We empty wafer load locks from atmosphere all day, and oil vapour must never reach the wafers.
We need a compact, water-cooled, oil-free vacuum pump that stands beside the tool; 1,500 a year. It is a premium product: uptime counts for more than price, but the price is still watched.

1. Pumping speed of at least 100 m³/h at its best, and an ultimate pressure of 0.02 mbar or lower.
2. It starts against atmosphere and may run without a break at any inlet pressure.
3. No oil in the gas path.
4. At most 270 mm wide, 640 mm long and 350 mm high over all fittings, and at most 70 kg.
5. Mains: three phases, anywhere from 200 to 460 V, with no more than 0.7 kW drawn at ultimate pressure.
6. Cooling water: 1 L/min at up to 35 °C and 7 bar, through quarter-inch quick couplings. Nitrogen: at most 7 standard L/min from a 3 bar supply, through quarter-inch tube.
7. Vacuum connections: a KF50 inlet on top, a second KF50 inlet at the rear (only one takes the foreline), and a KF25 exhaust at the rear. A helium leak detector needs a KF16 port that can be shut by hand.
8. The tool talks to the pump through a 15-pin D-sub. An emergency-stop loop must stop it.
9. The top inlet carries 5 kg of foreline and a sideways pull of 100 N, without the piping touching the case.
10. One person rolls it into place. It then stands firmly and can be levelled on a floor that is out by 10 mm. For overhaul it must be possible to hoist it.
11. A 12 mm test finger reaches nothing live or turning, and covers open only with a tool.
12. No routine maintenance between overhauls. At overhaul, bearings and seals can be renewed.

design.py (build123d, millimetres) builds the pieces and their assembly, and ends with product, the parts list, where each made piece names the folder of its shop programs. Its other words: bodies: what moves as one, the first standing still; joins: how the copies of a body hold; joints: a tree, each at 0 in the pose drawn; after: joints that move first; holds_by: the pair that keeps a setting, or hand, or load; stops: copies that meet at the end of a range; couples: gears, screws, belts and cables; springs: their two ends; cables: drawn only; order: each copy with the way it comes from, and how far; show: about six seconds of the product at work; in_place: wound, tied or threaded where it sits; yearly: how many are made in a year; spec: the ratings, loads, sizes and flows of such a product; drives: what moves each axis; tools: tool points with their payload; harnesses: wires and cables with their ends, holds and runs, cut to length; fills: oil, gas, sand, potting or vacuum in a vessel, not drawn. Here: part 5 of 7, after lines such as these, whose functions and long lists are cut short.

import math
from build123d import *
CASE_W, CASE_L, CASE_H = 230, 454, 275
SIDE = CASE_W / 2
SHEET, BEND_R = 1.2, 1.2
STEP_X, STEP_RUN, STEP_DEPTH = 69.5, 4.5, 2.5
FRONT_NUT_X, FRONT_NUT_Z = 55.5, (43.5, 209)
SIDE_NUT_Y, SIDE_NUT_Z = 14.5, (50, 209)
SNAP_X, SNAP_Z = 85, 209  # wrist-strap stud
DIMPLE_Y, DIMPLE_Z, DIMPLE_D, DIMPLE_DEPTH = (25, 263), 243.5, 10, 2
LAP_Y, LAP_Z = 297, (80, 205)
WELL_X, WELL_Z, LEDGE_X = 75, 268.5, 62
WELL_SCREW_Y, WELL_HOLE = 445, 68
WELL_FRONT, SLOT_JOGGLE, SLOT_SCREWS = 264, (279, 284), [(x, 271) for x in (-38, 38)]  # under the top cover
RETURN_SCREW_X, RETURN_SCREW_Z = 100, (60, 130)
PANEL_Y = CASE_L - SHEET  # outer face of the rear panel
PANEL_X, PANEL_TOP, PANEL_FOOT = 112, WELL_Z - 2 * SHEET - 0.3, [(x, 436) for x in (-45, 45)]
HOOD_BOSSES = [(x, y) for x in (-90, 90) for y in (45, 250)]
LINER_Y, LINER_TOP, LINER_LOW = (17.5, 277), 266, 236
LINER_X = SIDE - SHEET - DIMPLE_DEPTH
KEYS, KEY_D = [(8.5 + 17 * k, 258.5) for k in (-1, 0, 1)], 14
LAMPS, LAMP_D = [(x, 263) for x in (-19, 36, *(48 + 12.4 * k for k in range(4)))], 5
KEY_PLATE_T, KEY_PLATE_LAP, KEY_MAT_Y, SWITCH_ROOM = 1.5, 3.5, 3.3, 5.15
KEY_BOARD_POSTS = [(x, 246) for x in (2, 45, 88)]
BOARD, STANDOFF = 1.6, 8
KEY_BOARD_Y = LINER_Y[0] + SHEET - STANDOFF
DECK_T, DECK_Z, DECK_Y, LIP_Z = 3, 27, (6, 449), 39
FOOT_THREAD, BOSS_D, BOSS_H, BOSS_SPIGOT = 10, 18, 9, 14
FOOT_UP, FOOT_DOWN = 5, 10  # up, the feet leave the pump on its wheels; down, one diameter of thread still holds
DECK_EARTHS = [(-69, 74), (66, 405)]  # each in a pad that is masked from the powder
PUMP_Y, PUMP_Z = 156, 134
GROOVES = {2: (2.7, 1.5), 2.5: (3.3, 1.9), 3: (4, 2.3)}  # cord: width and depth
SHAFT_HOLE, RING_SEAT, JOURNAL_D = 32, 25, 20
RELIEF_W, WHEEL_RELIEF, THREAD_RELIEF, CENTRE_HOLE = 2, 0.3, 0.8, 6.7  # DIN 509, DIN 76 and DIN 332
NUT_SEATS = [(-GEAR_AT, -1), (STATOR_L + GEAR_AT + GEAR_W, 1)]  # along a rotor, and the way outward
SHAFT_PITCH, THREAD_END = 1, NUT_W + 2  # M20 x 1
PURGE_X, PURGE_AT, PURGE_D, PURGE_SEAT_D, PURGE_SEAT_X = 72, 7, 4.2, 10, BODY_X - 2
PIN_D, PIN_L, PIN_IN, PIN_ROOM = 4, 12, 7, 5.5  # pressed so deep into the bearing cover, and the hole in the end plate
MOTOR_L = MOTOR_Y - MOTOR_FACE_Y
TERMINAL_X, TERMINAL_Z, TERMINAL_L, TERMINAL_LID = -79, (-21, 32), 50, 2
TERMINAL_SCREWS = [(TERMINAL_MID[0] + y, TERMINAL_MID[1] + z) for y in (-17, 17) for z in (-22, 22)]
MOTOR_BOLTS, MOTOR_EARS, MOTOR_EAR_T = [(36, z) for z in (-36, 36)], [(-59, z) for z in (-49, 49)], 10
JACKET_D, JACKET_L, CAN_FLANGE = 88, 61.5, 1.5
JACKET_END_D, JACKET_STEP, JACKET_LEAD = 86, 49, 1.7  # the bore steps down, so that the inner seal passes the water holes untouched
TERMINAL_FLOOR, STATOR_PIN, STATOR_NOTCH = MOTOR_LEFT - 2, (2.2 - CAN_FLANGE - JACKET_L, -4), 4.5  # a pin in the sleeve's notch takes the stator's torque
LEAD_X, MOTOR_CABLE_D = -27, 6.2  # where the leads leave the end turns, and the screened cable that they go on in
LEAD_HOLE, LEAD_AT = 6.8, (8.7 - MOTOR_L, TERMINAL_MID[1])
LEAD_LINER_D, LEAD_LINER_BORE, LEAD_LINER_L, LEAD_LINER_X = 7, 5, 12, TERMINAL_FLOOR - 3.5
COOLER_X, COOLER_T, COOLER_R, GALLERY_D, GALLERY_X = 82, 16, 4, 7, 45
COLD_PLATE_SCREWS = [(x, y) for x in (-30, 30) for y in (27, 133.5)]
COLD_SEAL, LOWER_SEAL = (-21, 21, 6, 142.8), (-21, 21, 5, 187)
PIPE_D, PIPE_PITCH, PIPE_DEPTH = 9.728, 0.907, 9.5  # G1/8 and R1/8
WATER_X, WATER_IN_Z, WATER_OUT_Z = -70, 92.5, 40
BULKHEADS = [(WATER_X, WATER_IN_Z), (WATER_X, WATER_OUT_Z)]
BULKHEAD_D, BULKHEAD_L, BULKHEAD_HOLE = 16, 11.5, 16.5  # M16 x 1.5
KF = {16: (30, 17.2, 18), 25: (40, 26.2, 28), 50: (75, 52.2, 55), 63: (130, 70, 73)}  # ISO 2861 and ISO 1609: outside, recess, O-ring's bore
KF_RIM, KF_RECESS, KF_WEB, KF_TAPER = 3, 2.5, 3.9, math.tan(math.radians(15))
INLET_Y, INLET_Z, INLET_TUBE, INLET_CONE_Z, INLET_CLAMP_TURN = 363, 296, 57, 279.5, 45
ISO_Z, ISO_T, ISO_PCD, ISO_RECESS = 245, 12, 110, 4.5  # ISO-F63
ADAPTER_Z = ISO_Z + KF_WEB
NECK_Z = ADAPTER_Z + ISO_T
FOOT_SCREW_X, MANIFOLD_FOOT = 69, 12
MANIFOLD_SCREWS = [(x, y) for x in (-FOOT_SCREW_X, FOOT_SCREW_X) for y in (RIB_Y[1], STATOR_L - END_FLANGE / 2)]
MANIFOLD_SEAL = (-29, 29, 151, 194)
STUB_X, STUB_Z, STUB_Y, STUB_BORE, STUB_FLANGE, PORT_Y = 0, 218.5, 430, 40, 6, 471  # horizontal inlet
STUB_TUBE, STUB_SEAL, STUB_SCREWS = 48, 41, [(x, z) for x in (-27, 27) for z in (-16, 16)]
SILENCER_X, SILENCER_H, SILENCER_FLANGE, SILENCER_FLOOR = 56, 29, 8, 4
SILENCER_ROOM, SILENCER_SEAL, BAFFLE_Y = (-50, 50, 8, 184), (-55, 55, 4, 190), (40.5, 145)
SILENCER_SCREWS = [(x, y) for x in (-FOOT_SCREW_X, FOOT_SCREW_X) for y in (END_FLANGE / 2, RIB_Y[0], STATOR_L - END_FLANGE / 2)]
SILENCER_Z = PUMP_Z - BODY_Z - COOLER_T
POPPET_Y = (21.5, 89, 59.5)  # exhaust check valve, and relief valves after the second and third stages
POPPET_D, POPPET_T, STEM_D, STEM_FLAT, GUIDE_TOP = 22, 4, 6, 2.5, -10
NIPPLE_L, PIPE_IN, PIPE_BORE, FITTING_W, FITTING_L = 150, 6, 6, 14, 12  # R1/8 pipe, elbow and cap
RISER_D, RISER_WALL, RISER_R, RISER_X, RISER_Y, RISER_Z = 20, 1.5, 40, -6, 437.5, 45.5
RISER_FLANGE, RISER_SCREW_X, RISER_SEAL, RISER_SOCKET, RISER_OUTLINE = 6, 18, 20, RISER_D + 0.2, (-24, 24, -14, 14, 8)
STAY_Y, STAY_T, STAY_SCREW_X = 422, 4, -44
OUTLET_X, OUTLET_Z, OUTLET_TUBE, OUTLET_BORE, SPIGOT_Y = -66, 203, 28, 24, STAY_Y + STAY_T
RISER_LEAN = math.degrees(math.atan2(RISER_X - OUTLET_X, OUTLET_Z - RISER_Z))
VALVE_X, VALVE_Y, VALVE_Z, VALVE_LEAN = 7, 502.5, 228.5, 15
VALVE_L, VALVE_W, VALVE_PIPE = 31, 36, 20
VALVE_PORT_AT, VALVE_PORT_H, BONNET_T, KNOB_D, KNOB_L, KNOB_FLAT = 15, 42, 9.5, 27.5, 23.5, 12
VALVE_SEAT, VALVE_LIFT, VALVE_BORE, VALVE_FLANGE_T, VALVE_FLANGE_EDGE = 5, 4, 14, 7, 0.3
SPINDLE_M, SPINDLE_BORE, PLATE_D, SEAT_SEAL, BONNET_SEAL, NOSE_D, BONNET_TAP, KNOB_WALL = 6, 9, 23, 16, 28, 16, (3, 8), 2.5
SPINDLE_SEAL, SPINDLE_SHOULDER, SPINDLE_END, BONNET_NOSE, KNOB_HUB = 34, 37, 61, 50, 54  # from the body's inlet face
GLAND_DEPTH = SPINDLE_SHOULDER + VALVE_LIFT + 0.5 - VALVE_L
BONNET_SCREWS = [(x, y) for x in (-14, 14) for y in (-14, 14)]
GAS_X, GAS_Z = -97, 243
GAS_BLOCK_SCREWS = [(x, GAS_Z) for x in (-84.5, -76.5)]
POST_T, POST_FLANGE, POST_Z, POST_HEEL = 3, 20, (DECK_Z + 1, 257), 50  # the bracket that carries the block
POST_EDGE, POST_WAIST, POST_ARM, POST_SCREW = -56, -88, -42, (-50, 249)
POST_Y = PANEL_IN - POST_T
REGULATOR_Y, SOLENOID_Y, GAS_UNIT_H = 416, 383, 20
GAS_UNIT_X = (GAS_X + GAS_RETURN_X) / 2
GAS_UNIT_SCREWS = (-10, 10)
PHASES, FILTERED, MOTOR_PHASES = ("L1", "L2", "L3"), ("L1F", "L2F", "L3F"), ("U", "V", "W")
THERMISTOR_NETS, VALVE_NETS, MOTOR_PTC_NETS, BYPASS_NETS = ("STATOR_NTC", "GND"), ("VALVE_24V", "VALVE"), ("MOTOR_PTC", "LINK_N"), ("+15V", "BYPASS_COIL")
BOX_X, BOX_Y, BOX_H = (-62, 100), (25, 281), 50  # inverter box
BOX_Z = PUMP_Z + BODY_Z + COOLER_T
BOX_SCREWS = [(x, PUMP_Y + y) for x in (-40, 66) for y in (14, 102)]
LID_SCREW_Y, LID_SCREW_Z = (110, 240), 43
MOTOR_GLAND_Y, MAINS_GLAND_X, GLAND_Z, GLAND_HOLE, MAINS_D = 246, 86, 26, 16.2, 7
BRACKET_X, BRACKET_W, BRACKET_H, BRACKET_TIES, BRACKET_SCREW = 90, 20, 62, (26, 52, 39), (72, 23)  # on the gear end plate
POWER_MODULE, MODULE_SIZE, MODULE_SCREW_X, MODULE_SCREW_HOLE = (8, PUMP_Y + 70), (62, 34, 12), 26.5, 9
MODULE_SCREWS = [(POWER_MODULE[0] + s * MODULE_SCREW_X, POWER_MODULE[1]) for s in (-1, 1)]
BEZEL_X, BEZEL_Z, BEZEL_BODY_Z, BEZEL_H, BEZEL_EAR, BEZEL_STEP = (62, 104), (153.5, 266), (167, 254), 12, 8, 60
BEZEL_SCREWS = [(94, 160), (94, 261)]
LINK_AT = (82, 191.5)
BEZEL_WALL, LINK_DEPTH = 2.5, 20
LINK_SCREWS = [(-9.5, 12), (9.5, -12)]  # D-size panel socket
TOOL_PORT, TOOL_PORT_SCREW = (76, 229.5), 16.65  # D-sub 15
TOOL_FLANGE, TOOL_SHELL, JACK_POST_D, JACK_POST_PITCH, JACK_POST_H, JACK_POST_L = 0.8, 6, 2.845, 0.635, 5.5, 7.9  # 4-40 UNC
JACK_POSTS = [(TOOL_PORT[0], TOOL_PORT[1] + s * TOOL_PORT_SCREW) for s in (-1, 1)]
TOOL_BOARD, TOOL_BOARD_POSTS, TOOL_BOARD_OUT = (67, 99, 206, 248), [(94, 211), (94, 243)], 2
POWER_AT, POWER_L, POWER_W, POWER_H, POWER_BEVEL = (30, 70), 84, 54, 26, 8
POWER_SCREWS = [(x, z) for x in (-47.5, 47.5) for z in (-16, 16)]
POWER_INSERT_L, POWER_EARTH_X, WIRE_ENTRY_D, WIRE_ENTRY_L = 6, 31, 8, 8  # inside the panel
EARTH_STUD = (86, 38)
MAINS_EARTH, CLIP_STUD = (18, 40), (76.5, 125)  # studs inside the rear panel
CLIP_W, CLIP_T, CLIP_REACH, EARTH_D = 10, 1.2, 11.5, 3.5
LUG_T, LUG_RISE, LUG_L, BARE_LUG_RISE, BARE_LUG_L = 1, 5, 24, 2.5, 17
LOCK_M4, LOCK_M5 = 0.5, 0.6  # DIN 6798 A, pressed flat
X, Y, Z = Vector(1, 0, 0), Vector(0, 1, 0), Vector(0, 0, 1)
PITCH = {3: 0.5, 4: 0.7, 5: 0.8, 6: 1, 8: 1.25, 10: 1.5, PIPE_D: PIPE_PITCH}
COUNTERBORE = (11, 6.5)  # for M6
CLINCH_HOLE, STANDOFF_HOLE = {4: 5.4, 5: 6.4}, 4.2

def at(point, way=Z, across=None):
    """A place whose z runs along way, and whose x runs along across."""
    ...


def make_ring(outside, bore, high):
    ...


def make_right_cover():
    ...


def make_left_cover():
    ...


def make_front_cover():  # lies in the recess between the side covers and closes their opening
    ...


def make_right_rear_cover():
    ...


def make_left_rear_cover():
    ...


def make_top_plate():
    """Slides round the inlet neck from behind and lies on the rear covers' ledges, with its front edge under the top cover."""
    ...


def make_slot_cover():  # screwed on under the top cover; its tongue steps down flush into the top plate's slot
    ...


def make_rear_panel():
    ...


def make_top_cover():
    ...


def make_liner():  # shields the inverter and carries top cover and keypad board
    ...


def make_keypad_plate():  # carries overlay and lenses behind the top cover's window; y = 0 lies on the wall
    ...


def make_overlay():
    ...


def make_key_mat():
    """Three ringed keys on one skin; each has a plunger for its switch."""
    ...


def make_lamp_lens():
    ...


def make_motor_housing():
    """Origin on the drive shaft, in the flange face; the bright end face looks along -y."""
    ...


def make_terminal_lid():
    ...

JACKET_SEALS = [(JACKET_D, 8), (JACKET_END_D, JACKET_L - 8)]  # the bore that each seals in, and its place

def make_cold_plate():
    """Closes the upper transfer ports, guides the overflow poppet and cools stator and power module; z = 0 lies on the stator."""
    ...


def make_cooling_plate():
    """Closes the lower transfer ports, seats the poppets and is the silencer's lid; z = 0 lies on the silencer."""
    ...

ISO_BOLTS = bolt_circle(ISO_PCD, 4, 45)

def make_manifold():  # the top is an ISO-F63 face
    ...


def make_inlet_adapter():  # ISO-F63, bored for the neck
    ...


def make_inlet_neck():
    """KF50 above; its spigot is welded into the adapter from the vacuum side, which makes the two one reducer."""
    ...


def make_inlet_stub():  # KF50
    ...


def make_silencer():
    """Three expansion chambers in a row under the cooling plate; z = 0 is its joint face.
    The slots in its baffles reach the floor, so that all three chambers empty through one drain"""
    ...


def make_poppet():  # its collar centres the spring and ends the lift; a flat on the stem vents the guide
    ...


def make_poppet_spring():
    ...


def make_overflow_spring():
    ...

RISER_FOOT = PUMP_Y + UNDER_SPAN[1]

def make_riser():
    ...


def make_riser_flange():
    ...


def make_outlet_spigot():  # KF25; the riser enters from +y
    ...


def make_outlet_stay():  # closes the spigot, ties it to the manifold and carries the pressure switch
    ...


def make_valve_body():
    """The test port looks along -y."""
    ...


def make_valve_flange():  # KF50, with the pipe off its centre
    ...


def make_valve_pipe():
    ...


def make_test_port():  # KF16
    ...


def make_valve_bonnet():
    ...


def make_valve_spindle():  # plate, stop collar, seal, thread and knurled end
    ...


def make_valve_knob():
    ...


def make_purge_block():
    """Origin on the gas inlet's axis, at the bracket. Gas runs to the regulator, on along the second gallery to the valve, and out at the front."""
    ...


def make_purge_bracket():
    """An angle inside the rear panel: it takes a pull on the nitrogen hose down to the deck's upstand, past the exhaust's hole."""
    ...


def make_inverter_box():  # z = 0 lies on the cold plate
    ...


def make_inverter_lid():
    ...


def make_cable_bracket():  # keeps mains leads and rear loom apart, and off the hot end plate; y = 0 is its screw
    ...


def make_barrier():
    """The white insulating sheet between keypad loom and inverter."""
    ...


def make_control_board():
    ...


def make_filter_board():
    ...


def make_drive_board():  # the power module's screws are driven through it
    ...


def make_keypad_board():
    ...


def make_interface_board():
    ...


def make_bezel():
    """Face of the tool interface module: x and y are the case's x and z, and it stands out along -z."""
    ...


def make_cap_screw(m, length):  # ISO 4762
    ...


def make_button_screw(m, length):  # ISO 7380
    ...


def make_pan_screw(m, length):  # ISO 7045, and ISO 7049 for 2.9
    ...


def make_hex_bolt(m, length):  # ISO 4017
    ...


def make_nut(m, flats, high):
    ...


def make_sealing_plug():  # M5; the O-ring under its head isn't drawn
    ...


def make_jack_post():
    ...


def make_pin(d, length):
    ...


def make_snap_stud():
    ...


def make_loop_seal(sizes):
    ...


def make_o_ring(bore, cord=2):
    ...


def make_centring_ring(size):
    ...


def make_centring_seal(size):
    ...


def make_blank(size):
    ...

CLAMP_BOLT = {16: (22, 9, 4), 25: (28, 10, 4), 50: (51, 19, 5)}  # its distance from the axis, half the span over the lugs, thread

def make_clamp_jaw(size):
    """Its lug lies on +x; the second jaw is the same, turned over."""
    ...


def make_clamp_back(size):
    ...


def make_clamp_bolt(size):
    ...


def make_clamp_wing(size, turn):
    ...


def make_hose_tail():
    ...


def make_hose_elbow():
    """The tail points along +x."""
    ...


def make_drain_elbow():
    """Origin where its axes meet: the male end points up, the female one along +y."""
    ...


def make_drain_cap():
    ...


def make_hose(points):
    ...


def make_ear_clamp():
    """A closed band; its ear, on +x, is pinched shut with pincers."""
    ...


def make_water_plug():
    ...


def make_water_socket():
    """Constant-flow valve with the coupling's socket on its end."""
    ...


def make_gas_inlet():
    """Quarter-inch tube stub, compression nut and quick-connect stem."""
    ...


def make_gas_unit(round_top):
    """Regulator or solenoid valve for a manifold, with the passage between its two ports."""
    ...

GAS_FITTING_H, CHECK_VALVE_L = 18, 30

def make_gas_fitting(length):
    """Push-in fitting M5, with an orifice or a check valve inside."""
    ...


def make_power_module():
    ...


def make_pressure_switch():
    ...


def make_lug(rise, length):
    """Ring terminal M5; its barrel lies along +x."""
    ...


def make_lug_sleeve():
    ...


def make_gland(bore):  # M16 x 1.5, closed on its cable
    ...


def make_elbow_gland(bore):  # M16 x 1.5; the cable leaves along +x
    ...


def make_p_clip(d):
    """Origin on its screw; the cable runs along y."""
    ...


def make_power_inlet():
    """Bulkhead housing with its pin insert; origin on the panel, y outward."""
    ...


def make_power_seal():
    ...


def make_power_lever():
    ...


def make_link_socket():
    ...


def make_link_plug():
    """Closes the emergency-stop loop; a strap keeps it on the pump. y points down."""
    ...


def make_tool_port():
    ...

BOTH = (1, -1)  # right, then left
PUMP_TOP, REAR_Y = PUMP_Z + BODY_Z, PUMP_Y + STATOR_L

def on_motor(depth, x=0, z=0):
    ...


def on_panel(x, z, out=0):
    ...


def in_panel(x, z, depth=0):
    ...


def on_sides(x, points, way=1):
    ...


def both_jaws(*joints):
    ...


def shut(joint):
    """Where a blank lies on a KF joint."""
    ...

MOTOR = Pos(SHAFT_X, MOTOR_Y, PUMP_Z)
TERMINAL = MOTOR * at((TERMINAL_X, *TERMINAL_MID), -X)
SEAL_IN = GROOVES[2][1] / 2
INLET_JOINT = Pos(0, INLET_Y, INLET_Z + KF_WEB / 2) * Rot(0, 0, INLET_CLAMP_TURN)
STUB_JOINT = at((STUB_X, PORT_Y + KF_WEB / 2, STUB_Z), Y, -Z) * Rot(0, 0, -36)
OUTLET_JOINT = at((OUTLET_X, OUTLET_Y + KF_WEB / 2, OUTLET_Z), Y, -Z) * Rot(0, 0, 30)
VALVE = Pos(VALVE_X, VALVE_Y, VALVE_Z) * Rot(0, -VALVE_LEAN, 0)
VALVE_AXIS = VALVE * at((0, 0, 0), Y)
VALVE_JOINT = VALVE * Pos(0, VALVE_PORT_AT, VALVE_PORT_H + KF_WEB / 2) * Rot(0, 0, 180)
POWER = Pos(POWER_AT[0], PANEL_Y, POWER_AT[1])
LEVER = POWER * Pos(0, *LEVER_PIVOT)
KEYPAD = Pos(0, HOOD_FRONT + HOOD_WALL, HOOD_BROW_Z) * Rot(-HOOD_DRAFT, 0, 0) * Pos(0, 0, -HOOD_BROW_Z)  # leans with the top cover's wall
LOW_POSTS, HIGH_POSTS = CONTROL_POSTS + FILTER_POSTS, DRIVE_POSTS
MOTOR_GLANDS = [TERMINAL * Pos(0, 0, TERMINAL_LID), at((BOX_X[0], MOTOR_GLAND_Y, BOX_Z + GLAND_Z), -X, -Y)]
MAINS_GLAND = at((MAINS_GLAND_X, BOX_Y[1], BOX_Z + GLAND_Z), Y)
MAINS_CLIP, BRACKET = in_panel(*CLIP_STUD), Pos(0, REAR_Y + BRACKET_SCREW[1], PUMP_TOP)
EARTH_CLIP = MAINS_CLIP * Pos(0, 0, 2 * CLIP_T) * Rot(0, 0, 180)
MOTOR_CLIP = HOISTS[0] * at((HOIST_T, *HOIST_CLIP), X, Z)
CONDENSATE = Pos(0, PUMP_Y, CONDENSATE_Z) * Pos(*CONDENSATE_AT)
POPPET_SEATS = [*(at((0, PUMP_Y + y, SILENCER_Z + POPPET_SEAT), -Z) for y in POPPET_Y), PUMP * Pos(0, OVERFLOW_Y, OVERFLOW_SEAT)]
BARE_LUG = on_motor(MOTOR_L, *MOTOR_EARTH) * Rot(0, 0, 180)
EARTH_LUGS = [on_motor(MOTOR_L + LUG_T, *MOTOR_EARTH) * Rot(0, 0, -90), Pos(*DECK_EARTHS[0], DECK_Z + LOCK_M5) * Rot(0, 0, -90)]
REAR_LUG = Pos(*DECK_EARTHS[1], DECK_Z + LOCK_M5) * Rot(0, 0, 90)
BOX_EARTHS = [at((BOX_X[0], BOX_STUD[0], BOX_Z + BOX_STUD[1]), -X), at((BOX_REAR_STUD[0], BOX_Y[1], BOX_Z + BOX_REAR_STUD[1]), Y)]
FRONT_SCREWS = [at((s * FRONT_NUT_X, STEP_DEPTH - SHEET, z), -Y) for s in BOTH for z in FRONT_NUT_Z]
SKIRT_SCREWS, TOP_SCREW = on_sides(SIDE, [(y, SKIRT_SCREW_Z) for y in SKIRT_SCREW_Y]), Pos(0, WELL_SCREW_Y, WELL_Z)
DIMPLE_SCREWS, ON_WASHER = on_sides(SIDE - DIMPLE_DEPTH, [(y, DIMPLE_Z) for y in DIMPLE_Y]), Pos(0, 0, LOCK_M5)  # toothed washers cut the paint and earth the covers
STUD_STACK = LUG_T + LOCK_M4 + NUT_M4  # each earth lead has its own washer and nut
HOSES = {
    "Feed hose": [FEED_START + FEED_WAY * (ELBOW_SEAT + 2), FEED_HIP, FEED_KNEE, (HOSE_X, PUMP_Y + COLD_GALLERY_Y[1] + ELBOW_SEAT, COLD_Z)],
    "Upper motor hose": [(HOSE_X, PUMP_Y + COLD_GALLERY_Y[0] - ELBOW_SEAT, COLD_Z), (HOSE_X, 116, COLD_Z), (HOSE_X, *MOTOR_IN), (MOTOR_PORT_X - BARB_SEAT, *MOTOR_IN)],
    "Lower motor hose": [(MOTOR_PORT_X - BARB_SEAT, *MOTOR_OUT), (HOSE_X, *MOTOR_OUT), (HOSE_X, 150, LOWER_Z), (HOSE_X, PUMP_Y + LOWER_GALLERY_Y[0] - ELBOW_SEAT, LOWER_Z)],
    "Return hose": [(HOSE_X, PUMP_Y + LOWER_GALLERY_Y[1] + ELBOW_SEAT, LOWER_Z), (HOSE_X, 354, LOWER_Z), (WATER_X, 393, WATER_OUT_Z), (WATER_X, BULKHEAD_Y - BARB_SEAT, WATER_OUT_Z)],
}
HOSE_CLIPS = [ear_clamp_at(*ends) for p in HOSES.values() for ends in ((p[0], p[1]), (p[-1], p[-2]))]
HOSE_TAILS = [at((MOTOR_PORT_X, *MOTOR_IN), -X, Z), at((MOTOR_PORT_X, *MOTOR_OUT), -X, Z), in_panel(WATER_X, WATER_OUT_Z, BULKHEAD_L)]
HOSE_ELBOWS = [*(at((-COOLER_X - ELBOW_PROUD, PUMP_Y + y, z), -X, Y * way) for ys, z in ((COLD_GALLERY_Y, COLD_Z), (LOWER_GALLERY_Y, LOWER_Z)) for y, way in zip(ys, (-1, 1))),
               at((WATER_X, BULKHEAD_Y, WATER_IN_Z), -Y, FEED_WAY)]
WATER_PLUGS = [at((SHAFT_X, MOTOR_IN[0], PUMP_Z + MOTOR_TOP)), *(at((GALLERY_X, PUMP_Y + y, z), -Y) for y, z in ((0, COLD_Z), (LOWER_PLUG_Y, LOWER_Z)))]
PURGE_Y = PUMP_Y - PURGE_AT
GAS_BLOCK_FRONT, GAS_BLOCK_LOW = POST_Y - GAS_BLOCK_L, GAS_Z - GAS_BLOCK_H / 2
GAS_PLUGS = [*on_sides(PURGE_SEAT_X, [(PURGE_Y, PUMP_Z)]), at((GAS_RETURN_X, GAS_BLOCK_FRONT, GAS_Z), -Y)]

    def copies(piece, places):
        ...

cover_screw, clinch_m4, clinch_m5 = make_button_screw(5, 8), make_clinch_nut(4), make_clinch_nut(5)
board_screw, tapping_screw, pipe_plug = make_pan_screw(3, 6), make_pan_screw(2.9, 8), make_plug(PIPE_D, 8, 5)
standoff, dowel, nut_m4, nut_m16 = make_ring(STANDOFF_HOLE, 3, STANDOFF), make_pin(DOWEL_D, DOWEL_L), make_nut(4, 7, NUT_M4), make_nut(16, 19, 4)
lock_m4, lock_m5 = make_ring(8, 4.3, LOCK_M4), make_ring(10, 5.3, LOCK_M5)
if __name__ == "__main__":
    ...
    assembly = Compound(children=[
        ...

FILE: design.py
        on_motor(CAN_FLANGE + JACKET_SEALS[0][1]) * make_o_ring(JACKET_D - 3.5),  # Jacket seal-1
        on_motor(CAN_FLANGE + JACKET_SEALS[1][1]) * make_o_ring(JACKET_END_D - 3.5),  # Inner jacket seal-1
        MOTOR * make_motor_housing(),  # Motor housing-1
        MOTOR * at((TERMINAL_FLOOR, *STATOR_PIN), X) * make_pin(PIN_D, PIN_L),  # Stator pin-1
        *copies(make_cap_screw(6, 80), [on_motor(MOTOR_L - COUNTERBORE[1], x, z) for x, z in MOTOR_BOLTS]),  # Motor bolt
        *copies(make_cap_screw(6, 20), [on_motor(MOTOR_EAR_T, x, z) for x, z in MOTOR_EARS]),  # Motor screw
        TERMINAL * make_terminal_lid(),  # Terminal lid-1
        *copies(make_button_screw(3, 8), [MOTOR * at((TERMINAL_X - TERMINAL_LID, y, z), -X) for y, z in TERMINAL_SCREWS]),  # Terminal screw
        MOTOR * at((LEAD_LINER_X, *LEAD_AT), X) * make_ring(LEAD_LINER_D, LEAD_LINER_BORE, LEAD_LINER_L),  # Lead liner-1
        MOTOR_GLANDS[0] * make_gland(MOTOR_CABLE_D),  # Motor gland-1
        MOTOR_GLANDS[1] * make_elbow_gland(MOTOR_CABLE_D),  # Elbow gland-1
        MOTOR_CLIP * make_p_clip(MOTOR_CABLE_D),  # Motor cable clip-1
        MOTOR_CLIP * Pos(0, 0, 2 * CLIP_T) * make_button_screw(4, 8),  # Clip screw-1
        MAINS_GLAND * make_gland(MAINS_D),  # Mains gland-1
        *copies(nut_m16, [place * Pos(0, 0, -wall - 4) for place, wall in zip([*MOTOR_GLANDS, MAINS_GLAND], (TERMINAL_LID, SHEET, SHEET))]),  # Gland nut
        *copies(lock_m5, [*(place * Pos(0, 0, LUG_T) for place in (*EARTH_LUGS, REAR_LUG)), *(Pos(*p, DECK_Z) for p in DECK_EARTHS)]),  # Earth washer
        *copies(make_pan_screw(5, 8), [place * Pos(0, 0, LUG_T + LOCK_M5) for place in (*EARTH_LUGS, REAR_LUG)]),  # Earth screw
        *copies(make_lug(LUG_RISE, 16), EARTH_LUGS),  # Earth lug
        *copies(make_lug_sleeve(), EARTH_LUGS),  # Earth lug sleeve
        *copies(make_lug(BARE_LUG_RISE, BARE_LUG_L), [BARE_LUG, REAR_LUG]),  # Bare lug

        Pos(0, PUMP_Y, PUMP_TOP) * make_cold_plate(),  # Cold plate-1
        Pos(0, PUMP_Y, PUMP_TOP + SEAL_IN) * make_loop_seal(COLD_SEAL),  # Cold plate seal-1
        *copies(make_cap_screw(6, 20), [Pos(x, PUMP_Y + y, BOX_Z - COUNTERBORE[1]) for x, y in COLD_PLATE_SCREWS]),  # Cold plate screw
        Pos(0, PUMP_Y, SILENCER_Z) * make_cooling_plate(),  # Cooling plate-1
        Pos(0, PUMP_Y, SILENCER_Z + COOLER_T - SEAL_IN) * make_loop_seal(LOWER_SEAL),  # Cooling plate seal-1
        *copies(pipe_plug, WATER_PLUGS),  # Gallery plug
        *copies(make_hose_tail(), HOSE_TAILS),  # Hose tail
        *copies(make_hose_elbow(), HOSE_ELBOWS),  # Hose elbow
        make_hose(HOSES["Feed hose"]),  # Feed hose-1
        make_hose(HOSES["Upper motor hose"]),  # Upper motor hose-1
        make_hose(HOSES["Lower motor hose"]),  # Lower motor hose-1
        make_hose(HOSES["Return hose"]),  # Return hose-1
        *copies(make_ear_clamp(), HOSE_CLIPS),  # Hose clip
        on_panel(WATER_X, WATER_IN_Z) * make_water_plug(),  # Water inlet-1
        on_panel(WATER_X, WATER_OUT_Z) * make_water_socket(),  # Water outlet-1
        *copies(nut_m16, [in_panel(*p, POST_T + DECK_T) for p in BULKHEADS]),  # Bulkhead nut

        Pos(0, INLET_Y, PUMP_TOP) * make_manifold(),  # Manifold-1
        Pos(0, PUMP_Y, PUMP_TOP + SEAL_IN) * make_loop_seal(MANIFOLD_SEAL),  # Manifold seal-1
        *copies(make_cap_screw(6, 22), [Pos(x, PUMP_Y + y, PUMP_TOP + MANIFOLD_FOOT) for x, y in MANIFOLD_SCREWS]),  # Manifold screw
        Pos(0, INLET_Y, ISO_Z + KF_WEB / 2) * make_centring_ring(63),  # ISO63 ring-1
        Pos(0, INLET_Y, ISO_Z + KF_WEB / 2) * make_centring_seal(63),  # ISO63 seal-1
        Pos(0, INLET_Y, ADAPTER_Z) * make_inlet_adapter(),  # Inlet adapter-1
        *copies(make_hex_bolt(8, 30), [Pos(x, INLET_Y + y, NECK_Z) for x, y in ISO_BOLTS]),  # Adapter bolt
        Pos(0, INLET_Y, NECK_Z) * make_inlet_neck(),  # Inlet neck-1
        at((STUB_X, STUB_Y, STUB_Z), Y) * make_inlet_stub(),  # Inlet stub-1
        at((STUB_X, STUB_Y + SEAL_IN, STUB_Z), Y) * make_o_ring(STUB_SEAL),  # Stub seal-1
        *copies(make_hex_bolt(5, 16), [at((STUB_X + x, STUB_Y + STUB_FLANGE, STUB_Z + z), Y) for x, z in STUB_SCREWS]),  # Stub bolt
        *copies(make_centring_ring(50), [INLET_JOINT, STUB_JOINT]),  # KF50 ring
        *copies(make_centring_seal(50), [INLET_JOINT, STUB_JOINT]),  # KF50 seal
        shut(INLET_JOINT) * make_blank(50),  # KF50 blank-1
        *copies(make_clamp_back(50), [INLET_JOINT, STUB_JOINT]),  # KF50 clamp back
        *copies(make_clamp_jaw(50), both_jaws(INLET_JOINT, STUB_JOINT)),  # KF50 clamp jaw
        *copies(make_clamp_bolt(50), [INLET_JOINT, STUB_JOINT]),  # KF50 clamp bolt
        *copies(make_clamp_wing(50, 0), [INLET_JOINT, STUB_JOINT]),  # KF50 clamp wing

        Pos(0, PUMP_Y, SILENCER_Z) * make_silencer(),  # Silencer-1
        Pos(0, PUMP_Y, SILENCER_Z - SEAL_IN) * make_loop_seal(SILENCER_SEAL),  # Silencer seal-1
        *copies(make_cap_screw(6, 35), [at((x, PUMP_Y + y, SILENCER_Z - SILENCER_FLANGE), -Z) for x, y in SILENCER_SCREWS]),  # Silencer screw
        *copies(make_poppet(), POPPET_SEATS),  # Poppet
        *copies(make_poppet_spring(), [seat * Pos(0, 0, POPPET_T) for seat in POPPET_SEATS[:-1]]),  # Poppet spring
        POPPET_SEATS[-1] * Pos(0, 0, POPPET_T) * make_overflow_spring(),  # Overflow spring-1
        CONDENSATE * make_drain_elbow(),  # Drain elbow-1
        CONDENSATE * at((0, FITTING_L - PIPE_IN, 0), Y) * make_ring(PIPE_D, PIPE_BORE, NIPPLE_L),  # Drain pipe-1
        CONDENSATE * at((0, FITTING_L + NIPPLE_L - 2 * PIPE_IN, 0), Y) * make_drain_cap(),  # Drain cap-1
        make_riser(),  # Riser-1
        at((RISER_X, RISER_FOOT, RISER_Z), Y) * make_riser_flange(),  # Riser flange-1
        at((RISER_X, RISER_FOOT + SEAL_IN, RISER_Z), Y) * make_o_ring(RISER_SEAL),  # Riser seal-1
        *copies(make_cap_screw(5, 14), [at((RISER_X + s * RISER_SCREW_X, RISER_FOOT + RISER_FLANGE, RISER_Z), Y) for s in BOTH]),  # Riser screw
        at((OUTLET_X, SPIGOT_Y, OUTLET_Z), Y) * Rot(0, 0, -RISER_LEAN) * make_outlet_spigot(),  # Outlet spigot-1
        at((OUTLET_X, STAY_Y, OUTLET_Z), Y) * make_outlet_stay(),  # Outlet stay-1
        at((STAY_SCREW_X, STAY_Y + STAY_T, OUTLET_Z), Y) * make_cap_screw(5, 14),  # Stay screw-1
        at((OUTLET_X, STAY_Y, OUTLET_Z), -Y) * make_pressure_switch(),  # Exhaust switch-1
        OUTLET_JOINT * make_centring_ring(25),  # KF25 ring-1
        OUTLET_JOINT * make_centring_seal(25),  # KF25 seal-1
        shut(OUTLET_JOINT) * make_blank(25),  # KF25 blank-1
        OUTLET_JOINT * make_clamp_back(25),  # KF25 clamp back-1
        *copies(make_clamp_jaw(25), both_jaws(OUTLET_JOINT)),  # KF25 clamp jaw
        OUTLET_JOINT * make_clamp_bolt(25),  # KF25 clamp bolt-1

        OUTLET_JOINT * make_clamp_wing(25, 0),  # KF25 clamp wing-1
        VALVE_AXIS * make_valve_body(),  # Valve body-1
        at((STUB_X, PORT_Y + KF_WEB, STUB_Z), -Y) * make_valve_flange(),  # Valve flange-1
        VALVE * at((0, 2, 0), -Y) * make_valve_pipe(),  # Valve pipe-1
        VALVE * Pos(0, VALVE_PORT_AT, VALVE_W / 2) * make_test_port(),  # Test port-1
        VALVE_AXIS * make_valve_spindle(),  # Valve spindle-1
        VALVE_AXIS * Pos(0, 0, VALVE_SEAT + SEAL_IN) * make_o_ring(SEAT_SEAL + 2 - GROOVES[2][0]),  # Seat seal-1
        VALVE_AXIS * Pos(0, 0, SPINDLE_SEAL) * make_o_ring(5.5),  # Spindle seal-1
        VALVE_AXIS * make_valve_knob(),  # Valve knob-1
        VALVE_AXIS * make_valve_bonnet(),  # Valve bonnet-1
        VALVE_AXIS * Pos(0, 0, VALVE_L + SEAL_IN) * make_o_ring(BONNET_SEAL),  # Bonnet seal-1
        *copies(make_cap_screw(3, 16), [VALVE_AXIS * Pos(x, y, VALVE_L + BONNET_T) for x, y in BONNET_SCREWS]),  # Bonnet screw
        VALVE_JOINT * make_centring_ring(16),  # KF16 ring-1
        VALVE_JOINT * make_centring_seal(16),  # KF16 seal-1
        shut(VALVE_JOINT) * make_blank(16),  # KF16 blank-1
        VALVE_JOINT * make_clamp_back(16),  # KF16 clamp back-1
        *copies(make_clamp_jaw(16), both_jaws(VALVE_JOINT)),  # KF16 clamp jaw
        VALVE_JOINT * make_clamp_bolt(16),  # KF16 clamp bolt-1
        VALVE_JOINT * make_clamp_wing(16, 90),  # KF16 clamp wing-1

        make_purge_bracket(),  # Purge bracket-1
        on_panel(*POST_SCREW) * cover_screw,  # Purge bracket screw-1
        Pos(GAS_X, POST_Y, GAS_Z) * make_purge_block(),  # Purge block-1
        *copies(make_button_screw(4, 12), [on_panel(x, z) for x, z in GAS_BLOCK_SCREWS]),  # Purge block screw
        on_panel(GAS_X, GAS_Z) * make_gas_inlet(),  # Nitrogen inlet-1
        at((GAS_UNIT_X, REGULATOR_Y, GAS_BLOCK_LOW), -Z) * make_gas_unit(True),  # Purge regulator-1
        at((GAS_UNIT_X, SOLENOID_Y, GAS_BLOCK_LOW), -Z) * make_gas_unit(False),  # Purge solenoid-1
        *copies(make_cap_screw(3, 12), [at((GAS_UNIT_X, y + step, GAS_BLOCK_LOW - 6), -Z) for y in (REGULATOR_Y, SOLENOID_Y) for step in GAS_UNIT_SCREWS]),  # Purge unit screw
        at((GAS_X, GAS_BLOCK_FRONT, GAS_Z), -Y) * make_gas_fitting(CHECK_VALVE_L),  # Purge check valve-1
        Pos(-PURGE_X, PURGE_Y, PUMP_TOP) * make_gas_fitting(GAS_FITTING_H),  # Purge fitting-1
        *copies(make_sealing_plug(), GAS_PLUGS),  # Purge plug

        Pos(0, 0, BOX_Z) * make_inverter_box(),  # Inverter box-1
        *copies(make_button_screw(4, 10), [Pos(x, y, BOX_Z + SHEET) for x, y in BOX_SCREWS]),  # Box screw
        *copies(clinch_m4, [at((x - s * SHEET, y, BOX_Z + LID_SCREW_Z), X * -s) for s, x in zip(BOTH, BOX_X[::-1]) for y in LID_SCREW_Y]),  # Box nut
        *copies(make_pin(4, 10), [place * Pos(0, 0, -SHEET) for place in BOX_EARTHS]),  # Box stud
        *copies(nut_m4, [place * Pos(0, 0, LUG_T + LOCK_M4) for place in BOX_EARTHS]),  # Box earth nut
        *copies(lock_m4, [*(place * Pos(0, 0, LUG_T) for place in BOX_EARTHS), *(in_panel(*MAINS_EARTH, LUG_T + k * STUD_STACK) for k in range(3))]),  # Stud washer
        *copies(standoff, [Pos(x, y, BOX_Z) for x, y in LOW_POSTS]),  # Low standoff
        *copies(make_ring(STANDOFF_HOLE, 3, MODULE_SIZE[2]), [Pos(x, y, BOX_Z) for x, y in HIGH_POSTS]),  # High standoff
        Pos(*POWER_MODULE, BOX_Z) * make_power_module(),  # Power module-1
        *copies(make_button_screw(4, 12), [Pos(x, y, BOX_Z + 3) for x, y in MODULE_SCREWS]),  # Module screw
        Pos(0, 0, BOX_Z + STANDOFF) * make_control_board(),  # Control board-1
        Pos(0, 0, BOX_Z + STANDOFF) * make_filter_board(),  # Filter board-1
        Pos(0, 0, BOX_Z + MODULE_SIZE[2]) * make_drive_board(),  # Drive board-1
        *copies(board_screw, [Pos(x, y, BOX_Z + high + BOARD) for posts, high in ((LOW_POSTS, STANDOFF), (HIGH_POSTS, MODULE_SIZE[2])) for x, y in posts]),  # Board screw
        Pos(0, 0, BOX_Z) * make_inverter_lid(),  # Inverter lid-1
        *copies(make_button_screw(4, 6), [at((x + s * SHEET, y, BOX_Z + LID_SCREW_Z), X * s) for s, x in zip(BOTH, BOX_X[::-1]) for y in LID_SCREW_Y]),  # Lid screw
        at((0, BOX_Y[0], 0), -Y) * make_barrier(),  # Barrier-1
        BRACKET * make_cable_bracket(),  # Cable bracket-1
        BRACKET * Pos(BRACKET_SCREW[0], 0, SHEET) * make_button_screw(8, 10),  # Bracket screw-1

        make_rear_panel(),  # Rear panel-1
        *copies(clinch_m5, [*(in_panel(RETURN_SCREW_X, z) for z in RETURN_SCREW_Z), at((0, WELL_SCREW_Y, WELL_Z - 2 * SHEET), -Z)]),  # Panel nut
        *copies(clinch_m4, [*(in_panel(POWER_AT[0] + x, POWER_AT[1] + z) for x, z in POWER_SCREWS), *(in_panel(*p) for p in BEZEL_SCREWS)]),  # Socket nut
        *copies(cover_screw, [at((x, y, DECK_Z - DECK_T - SHEET), -Z) for x, y in PANEL_FOOT]),  # Panel screw
        on_panel(*EARTH_STUD, -SHEET) * make_pin(4, 18),  # Earth stud-1
        on_panel(*EARTH_STUD) * nut_m4,  # Earth nut-1
        *copies(make_pin(4, 18), [in_panel(*p, -SHEET) for p in (MAINS_EARTH, CLIP_STUD)]),  # Panel stud
        *copies(nut_m4, [*(in_panel(*MAINS_EARTH, LUG_T + LOCK_M4 + k * STUD_STACK) for k in range(3)), in_panel(*CLIP_STUD, 4 * CLIP_T)]),  # Panel stud nut
        MAINS_CLIP * make_p_clip(MAINS_D),  # Mains clip-1
        EARTH_CLIP * make_p_clip(EARTH_D),  # Earth clip-1
        POWER * make_power_inlet(),  # Power inlet-1
        POWER * make_power_seal(),  # Power inlet seal-1
        LEVER * make_power_lever(),  # Power inlet lever-1
        *copies(make_cap_screw(4, 8), [on_panel(POWER_AT[0] + x, POWER_AT[1] + z, 4) for x, z in POWER_SCREWS]),  # Power inlet screw
        at((0, PANEL_Y, 0), -Y) * make_bezel(),  # Interface bezel-1
        *copies(make_cap_screw(4, 12), [on_panel(x, z, BEZEL_EAR) for x, z in BEZEL_SCREWS]),  # Bezel screw
        on_panel(*LINK_AT, BEZEL_H) * make_link_socket(),  # Link socket-1
        on_panel(*LINK_AT, BEZEL_H + 6) * make_link_plug(),  # Link plug-1
        on_panel(*TOOL_PORT, BEZEL_H) * make_tool_port(),  # Tool port-1
        *copies(make_pan_screw(2.9, 9.5), [on_panel(LINK_AT[0] + x, LINK_AT[1] + z, BEZEL_H + 2) for x, z in LINK_SCREWS]),  # Socket screw
        *copies(make_jack_post(), [on_panel(*p, BEZEL_H + TOOL_FLANGE) for p in JACK_POSTS]),  # Jack post
        *copies(make_nut(JACK_POST_D, 4.75, 1.6), [at((x, PANEL_Y + BEZEL_H - BEZEL_WALL, z), -Y) for x, z in JACK_POSTS]),  # Jack post nut
        at((0, PANEL_Y + TOOL_BOARD_OUT, 0), -Y) * make_interface_board(),  # Interface board-1
        *copies(tapping_screw, [at((x, PANEL_Y + TOOL_BOARD_OUT - BOARD, z), -Y) for x, z in TOOL_BOARD_POSTS]),  # Interface screw

        make_right_cover(),  # Right cover-1
        make_left_cover(),  # Left cover-1
        *copies(clinch_m4, [at((s * FRONT_NUT_X, STEP_DEPTH + SHEET, z), Y) for s in BOTH for z in FRONT_NUT_Z]),  # Front nut
        make_front_cover(),  # Front cover-1
        *copies(lock_m4, FRONT_SCREWS),  # Front washer
        *copies(make_button_screw(4, 6), [place * Pos(0, 0, LOCK_M4) for place in FRONT_SCREWS]),  # Front screw
        *copies(clinch_m5, on_sides(SIDE - SHEET, [(SIDE_NUT_Y, z) for z in SIDE_NUT_Z], -1)),  # Side nut
        *copies(clinch_m5, on_sides(SIDE - 2 * SHEET, [(LAP_Y, z) for z in LAP_Z], -1)),  # Lap nut
        at((SNAP_X, 0, SNAP_Z), -Y) * make_snap_stud(),  # Snap stud-1
        at((SNAP_X, SHEET, SNAP_Z), Y) * lock_m4,  # Snap washer-1
        at((SNAP_X, SHEET + LOCK_M4, SNAP_Z), Y) * nut_m4,  # Snap nut-1
        make_right_rear_cover(),  # Right rear cover-1
        make_left_rear_cover(),  # Left rear cover-1
        *copies(lock_m5, SKIRT_SCREWS),  # Skirt washer
        *copies(cover_screw, [place * ON_WASHER for place in SKIRT_SCREWS]),  # Skirt screw
        *copies(cover_screw, on_sides(SIDE, [(LAP_Y, z) for z in LAP_Z])),  # Lap screw
        *copies(cover_screw, [on_panel(s * RETURN_SCREW_X, z, SHEET) for s in BOTH for z in RETURN_SCREW_Z]),  # Return screw
        make_top_plate(),  # Top plate-1
        TOP_SCREW * lock_m5,  # Top washer-1
        TOP_SCREW * ON_WASHER * cover_screw,  # Top screw-1
        *copies(clinch_m4, [at((*p, WELL_Z - SHEET), -Z) for p in SLOT_SCREWS]),  # Slot nut
        make_slot_cover(),  # Slot cover-1
        *copies(lock_m4, [Pos(*p, WELL_Z + SHEET) for p in SLOT_SCREWS]),  # Slot washer
        *copies(make_button_screw(4, 6), [Pos(*p, WELL_Z + SHEET + LOCK_M4) for p in SLOT_SCREWS]),  # Slot screw
        make_top_cover(),  # Top cover-1
        KEYPAD * make_keypad_plate(),  # Keypad plate-1
        KEYPAD * make_overlay(),  # Keypad overlay-1
        at((KEYS[1][0], KEY_MAT_Y, KEYS[1][1]), -Y) * make_key_mat(),  # Key mat-1
        *copies(make_lamp_lens(), [KEYPAD * at((x, KEY_PLATE_T, z), -Y) for x, z in LAMPS]),  # Lamp lens
        make_liner(),  # Liner-1
        *copies(clinch_m5, on_sides(LINER_X - SHEET, [(y, DIMPLE_Z) for y in DIMPLE_Y], -1)),  # Liner nut
        *copies(standoff, [at((x, LINER_Y[0] + SHEET, z), -Y) for x, z in KEY_BOARD_POSTS]),  # Keypad standoff
        at((0, KEY_BOARD_Y, 0), -Y) * make_keypad_board(),  # Keypad board-1
        *copies(board_screw, [at((x, KEY_BOARD_Y - BOARD, z), -Y) for x, z in KEY_BOARD_POSTS]),  # Keypad screw
        *copies(tapping_screw, [at((x, y, LINER_TOP - SHEET), -Z) for x, y in HOOD_BOSSES]),  # Liner screw
        *copies(lock_m5, DIMPLE_SCREWS),  # Dimple washer
        *copies(cover_screw, [place * ON_WASHER for place in DIMPLE_SCREWS]),  # Dimple screw
    ])


# ================================================================ product
def each(name, last, first=1):
    return [f"{name}-{k}" for k in range(first, last + 1)]


def thread(male, d, pitch, start, end):
    return {"male": male, "d": d, "pitch": pitch, "from": [0, 0, start], "to": [0, 0, end]}


def made(material, finish, *names, **more):
    return {name: {"folder": name.lower().replace(" ", "_"), "material": material, "finish": finish, **more} for name in names}


def standard(size, *names, finish="stainless"):
    return {name: {"bought": size, "finish": finish} for name in names}


def unit(name, sold_as, material, finish, grams, *threads, **more):
    return {name: {"bought": sold_as, "material": material, "finish": finish, "grams": grams, **({"threads": list(threads)} if threads else {}), **more}}


def o_ring(name, size, grams):
    return unit(name, f"O-ring {size}, FKM", "rubber FKM", "black rubber", grams)


def lock_washers(bore, grams, *names):
    return {name: unit(name, f"serrated lock washer DIN6798 A {bore}, stainless", "stainless spring steel 301", "stainless", grams)[name] for name in names}


def centring(name, grams):
    sold_as = f"{name} centring ring, stainless, with FKM O-ring {KF[int(name[-2:])][2]} x {5.3 if name == 'ISO63' else 5}"
    return {**unit(f"{name} ring", sold_as, STAINLESS, "stainless", grams), **unit(f"{name} seal", sold_as, "rubber FKM", "black rubber", round(0.4 * grams, 1))}


def blank(size, grams):
    return unit(f"KF{size} blank", f"KF{size} blanking flange, ISO 2861, stainless", STAINLESS, "stainless", grams)


def band_clamp(size, grams):
    sold_as, name = f"KF clamp KF{size}, three hinged stainless segments, wing nut", f"KF{size} clamp"
    return {**unit(f"{name} back", sold_as, STAINLESS, "stainless", 0.2 * grams), **unit(f"{name} jaw", sold_as, STAINLESS, "stainless", 0.4 * grams),
            **unit(f"{name} bolt", sold_as, STAINLESS, "stainless", 8 if size == 50 else 3.4), **unit(f"{name} wing", sold_as, "PA6", "black plastic", 4)}


def put(names, way, travel=60, **more):
    return {"put": [names] if isinstance(names, str) else names, "from": list(way), "travel": travel, **more}


def group(name, *steps):
    return {"group": name, "steps": list(steps)}


def from_sides(name, count, travel=25):
    """The first half of the copies comes from the right, the second from the left."""
    return [put(each(name, count // 2), X, travel), put(each(name, count, count // 2 + 1), -X, travel)]


def from_right(name, *last_moves):
    """Comes in through the open right side; the moves count back from its place."""
    return {"put": [name], "path": [list(move) for move in (*last_moves, X * CASE_W)]}


def from_left(name, *last_moves, forward=10):
    """Comes in through the open left side, round the purge bracket's flange."""
    return {"put": [name], "path": [list(move) for move in (*last_moves, X * -25, Y * -forward, X * -CASE_W)]}


def clamp_steps(size, joint, k=1):
    """The clamp's back is laid on the flanges, the jaws swing shut, and bolt and wing nut close them."""
    def toward(degrees):
        return (joint * Rot(0, 0, degrees)).x_axis.direction

    name = f"KF{size} clamp"
    return [put(f"{name} back-{k}", toward(145), 20), put(f"{name} jaw-{2 * k - 1}", toward(45), 20), put(f"{name} jaw-{2 * k}", toward(-45), 20),
            put(f"{name} bolt-{k}", toward(-90), 2 * CLAMP_BOLT[size][1] + 11), put(f"{name} wing-{k}", toward(90), 15)]


def end_steps(k, plate, way):
    """End plate, seals and bearings at the front (1) or rear (2)."""
    def two(name):
        return each(name, 2 * k, 2 * k - 1)

    return [put([f"End dowel-{k}", f"Diamond pin-{k}"], way, 25), put(plate, way, 130), put(each("End screw", 4 * k, 4 * k - 3), way), put(two("Labyrinth ring"), way, 120), put(two("Lip seal"), way, 120),
            *([put(each("Backing spring", 2), way, 110)] if k == 1 else []), *(put([inner, outer], way, 110) for inner, outer in zip(two("Bearing inner"), two("Bearing outer"))),
            put(each("Setting ring" if k == 1 else "Wave spring", 2), way, 90), put(two("Retainer"), way, 90), put(each("Retainer screw", 8 * k, 8 * k - 7), way, 20),
            put([f"Spacer-{k}", f"Thrower spacer-{k}"], way, 90), put(f"Oil thrower-{k}", way), put(f"Thrower shim-{k}", way)]


def side_steps(k, name, way):
    def two(nut):
        return each(nut, 2 * k, 2 * k - 1)

    return [put(f"{name}-1", way), put(two("Front nut"), Y, 5), put(two("Side nut") + two("Lap nut"), -way, 5)]


def foot_joints(k, x, y):
    """The lock nut is run down the stem, and then the foot is screwed up, or down to raise its corner of the pump."""
    screw = {"type": "screw", "at": [x, y, DECK_Z], "axis": [0, 0, 1], "pitch": PITCH[FOOT_THREAD]}
    foot, nut = f"foot {k}", f"foot nut {k}"
    return [{"name": foot, "on": "frame", "moves": foot, **screw, "range": [-FOOT_DOWN * FOOT_TURN, FOOT_UP * FOOT_TURN],  # no stop below: on a hoisted pump it screws right out
             "after": {nut: -FOOT_UP * FOOT_TURN}},
            {"name": nut, "on": foot, "moves": nut, **screw, "range": [-FOOT_UP * FOOT_TURN, 0]}]


def lug_end(on, drawn, place, rise, length):
    return {"on": on, "drawn": drawn, "by": "ring M5", "at": list((place * Pos(length, 0, rise)).position), "out": list(place.x_axis.direction)}


def plug(board, ref, **more):
    return {"board": f"{board} board-1", "ref": ref, **more}


def wire_end(on, by, point, out, **more):
    return {"on": on, "by": by, "at": list(point), "out": list(out), **more}


def hold(point, along, **how):
    return {**how, "at": list(point), "along": list(along)}


def gland_hold(copy, place):
    return hold((place * Pos(0, 0, 15)).position, place.z_axis.direction, by=copy)


def sheath_end(gland, place):
    return {"on": gland, "by": "strip", "at": list((place * Pos(0, 0, 5)).position), "along": list(place.z_axis.direction)}


def bracket_tie(beside, z):
    return hold((BRACKET * Pos(BRACKET_X + beside, 0, z)).position, Y, tie="Cable bracket-1")


def box_tie(x, y, z, along):
    return hold((x, y, BOX_Z + z), along, tie="Inverter box-1")


def pin_to_pin(nets, start, end, wire, amps, first=1):
    return [[net, f"{start}.{first + k}", f"{end}.{1 + k}", wire, amps] for k, net in enumerate(nets)]


def through_switch(wires, net, switch, lead):
    """Leads that net's wire through the switch's contact."""
    _, start, end, _, amps = next(wire for wire in wires if wire[0] == net)
    return [*(wire for wire in wires if wire[0] != net), [net, start, f"{switch}.1", lead, amps], [net, f"{switch}.2", end, lead, amps]]


def three_phase(nets, start, end, wire, amps):
    """The terminal at the end counts its pins the other way."""
    return [[net, f"{start}.{pin}", f"{end}.{4 - pin}", f"{wire} {colour}", amps] for pin, (net, colour) in enumerate(zip(nets, ("brown", "black", "grey")), 1)]


def joined(names, to, how):
    return [[name, other, how] for name, other in zip(names, to if isinstance(to, list) else [to] * len(names))]


STAINLESS, IRON, CAST_ALUMINIUM, ALUMINIUM = "stainless steel 304", "ductile iron GJS-600", "aluminium A356", "aluminium 6061-T6"
CASE_PAINT, BASE_PAINT = "#c9c9bf paint", "#a9b1b3 paint"
VALVE_UP = Vector(-math.sin(math.radians(VALVE_LEAN)), 0, math.cos(math.radians(VALVE_LEAN)))
RPM = 6000  # running speed
POWER_INLET = "heavy-duty rectangular connector, bulkhead housing with one lever, 6 pins and earth, 500 V 16 A"
EARTH_LUG = "insulated crimp ring M5 for 4 to 6 mm2, yellow"
WATER_HOSE = "water hose 14 x 8, EPDM with braid, 10 bar"
OIL_WINDOW = "oil sight glass G1/8, window 7, glass fused into stainless steel, vacuum-tight"
BULKHEAD_THREADS = (thread(True, BULKHEAD_D, 1.5, 0, -SHEET - BULKHEAD_L), thread(False, PIPE_D, PIPE_PITCH, -SHEET - BULKHEAD_L, 9 - SHEET - BULKHEAD_L))
SHAFT_THREADS = [thread(True, JOURNAL_D, SHAFT_PITCH, z + way * (RELIEF_W - 0.5), z + way * THREAD_END) for z, way in NUT_SEATS]
HOSE_ENDS = ["Hose elbow-5", "Hose elbow-2", "Hose elbow-1", "Hose tail-1", "Hose tail-2", "Hose elbow-3", "Hose elbow-4", "Hose tail-3"]
HOSE_AT_END = [f"{name}-1" for name in HOSES for _ in BOTH]
POPPETS = [(k, name, seat * Pos(0, 0, POPPET_T)) for k, (name, seat) in enumerate(zip(("exhaust", "relief", "second relief", "overflow"), POPPET_SEATS), 1)]
POPPET_PARTS = [*(("Cooling plate-1", "Silencer-1", spring) for spring in each("Poppet spring", len(POPPET_Y))), ("Upper shell-1", "Cold plate-1", "Overflow spring-1")]  # seat, guide and spring
MAINS_WIRE, EARTH_WIRE, INLET_BACK = "1.5 mm2 600 V", "2.5 mm2 green-yellow", POWER.position - Y * POWER_INSERT_L
MOTOR_CORES = [*((net, 0.75, colour, 5, f"winding.{k}", f"drive.{4 - k}") for k, (net, colour) in enumerate(zip(MOTOR_PHASES, ("brown", "black", "grey")), 1)),
               *((net, 0.25, "white", 0.01, f"bead.{k}", f"thermistor.{k}") for k, net in enumerate(MOTOR_PTC_NETS, 1))]  # net, mm2, colour, amps and both ends
KF_JOINTS = [(50, 1, "Inlet neck-1", "KF50 blank-1"), (50, 2, "Inlet stub-1", "Valve flange-1"), (25, 1, "Outlet spigot-1", "KF25 blank-1"), (16, 1, "Test port-1", "KF16 blank-1")]
STANDOFFS = each("Low standoff", len(LOW_POSTS)) + each("High standoff", len(HIGH_POSTS))
VALVE_TURN, FOOT_TURN = 360 * VALVE_LIFT / PITCH[SPINDLE_M], 360 / PITCH[FOOT_THREAD]  # degrees to open, and degrees a millimetre

product = {
    "name": "Dry vacuum pump, 110 m3/h",
    "yearly": 1500,
    "pieces": {
        **made("steel DC01", CASE_PAINT, "Right cover", "Left cover", "Front cover", "Right rear cover", "Left rear cover", "Top plate", "Slot cover", "Rear panel"),
        **made("galvanised steel DX51D", "zinc steel", "Liner", "Inverter box", "Inverter lid", "Cable bracket"),
        **made("PC-ABS V0", "#c4c6bf plastic", "Top cover"),
        **made("PC-ABS V0", "#55585a plastic", "Interface bezel"),
        **made("PC V0", "black plastic", "Keypad plate"),
        **made("polyester film", "#bcbcae plastic", "Keypad overlay"),
        **made("silicone", "#687580 plastic", "Key mat"),
        **made("PC", "#5a5f62 plastic", "Lamp lens"),
        **made("aramid paper", "white plastic", "Barrier", "Slot liner", "Phase separator", "End insulator"),
        **made("foam", "black rubber", "Foam mat"),
        **made("mild steel S235", BASE_PAINT, "Deck", "Rail"),
        **made("mild steel S235", "zinc steel", "Lifting plate", "Purge bracket"),
        **made("mild steel S235", BASE_PAINT, "Foot boss", threads=[thread(False, FOOT_THREAD, PITCH[FOOT_THREAD], -DECK_T, BOSS_H)]),
        **made("free-cutting steel 11SMnPb30", "zinc steel", "Axle"),
        **made("acetal (POM)", "black plastic", "Wheel", "Valve knob"),
        **made(IRON, "cast iron", "Lower shell", "Upper shell", "End plate", "Gear end plate"),
        **made(IRON, "bright steel", "Drive rotor", "Driven rotor", threads=SHAFT_THREADS),
        **made("rubber FKM", "black rubber", "Stator gasket"),
        **made("steel C45", "bright steel", "Retainer", "Setting ring", "Spacer", "Thrower spacer", "Gear hub", "Motor hub"),
        **made("stainless steel 420", "stainless", "Labyrinth ring"),
        **made("steel DC01", "bright steel", "Oil thrower"),
        **made("case-hardening steel 16MnCr5", "bright steel", "Timing gear", "Gear ring"),
        **made(CAST_ALUMINIUM, "aluminium", "Gear cover", "Bearing cover", "Motor housing", "Manifold", "Silencer"),
        **made(ALUMINIUM, "aluminium", "Motor sleeve", "Cold plate", "Cooling plate", "Purge block"),
        **made("aluminium 5052-H32", "aluminium", "Terminal lid"),
        **made(ALUMINIUM, "#1d1d1f paint", "Valve bonnet", threads=[thread(False, SPINDLE_M, PITCH[SPINDLE_M], VALVE_L + GLAND_DEPTH + 1, BONNET_NOSE)]),
        **made("electrical steel M270-35A", "bright steel", "Motor core"),
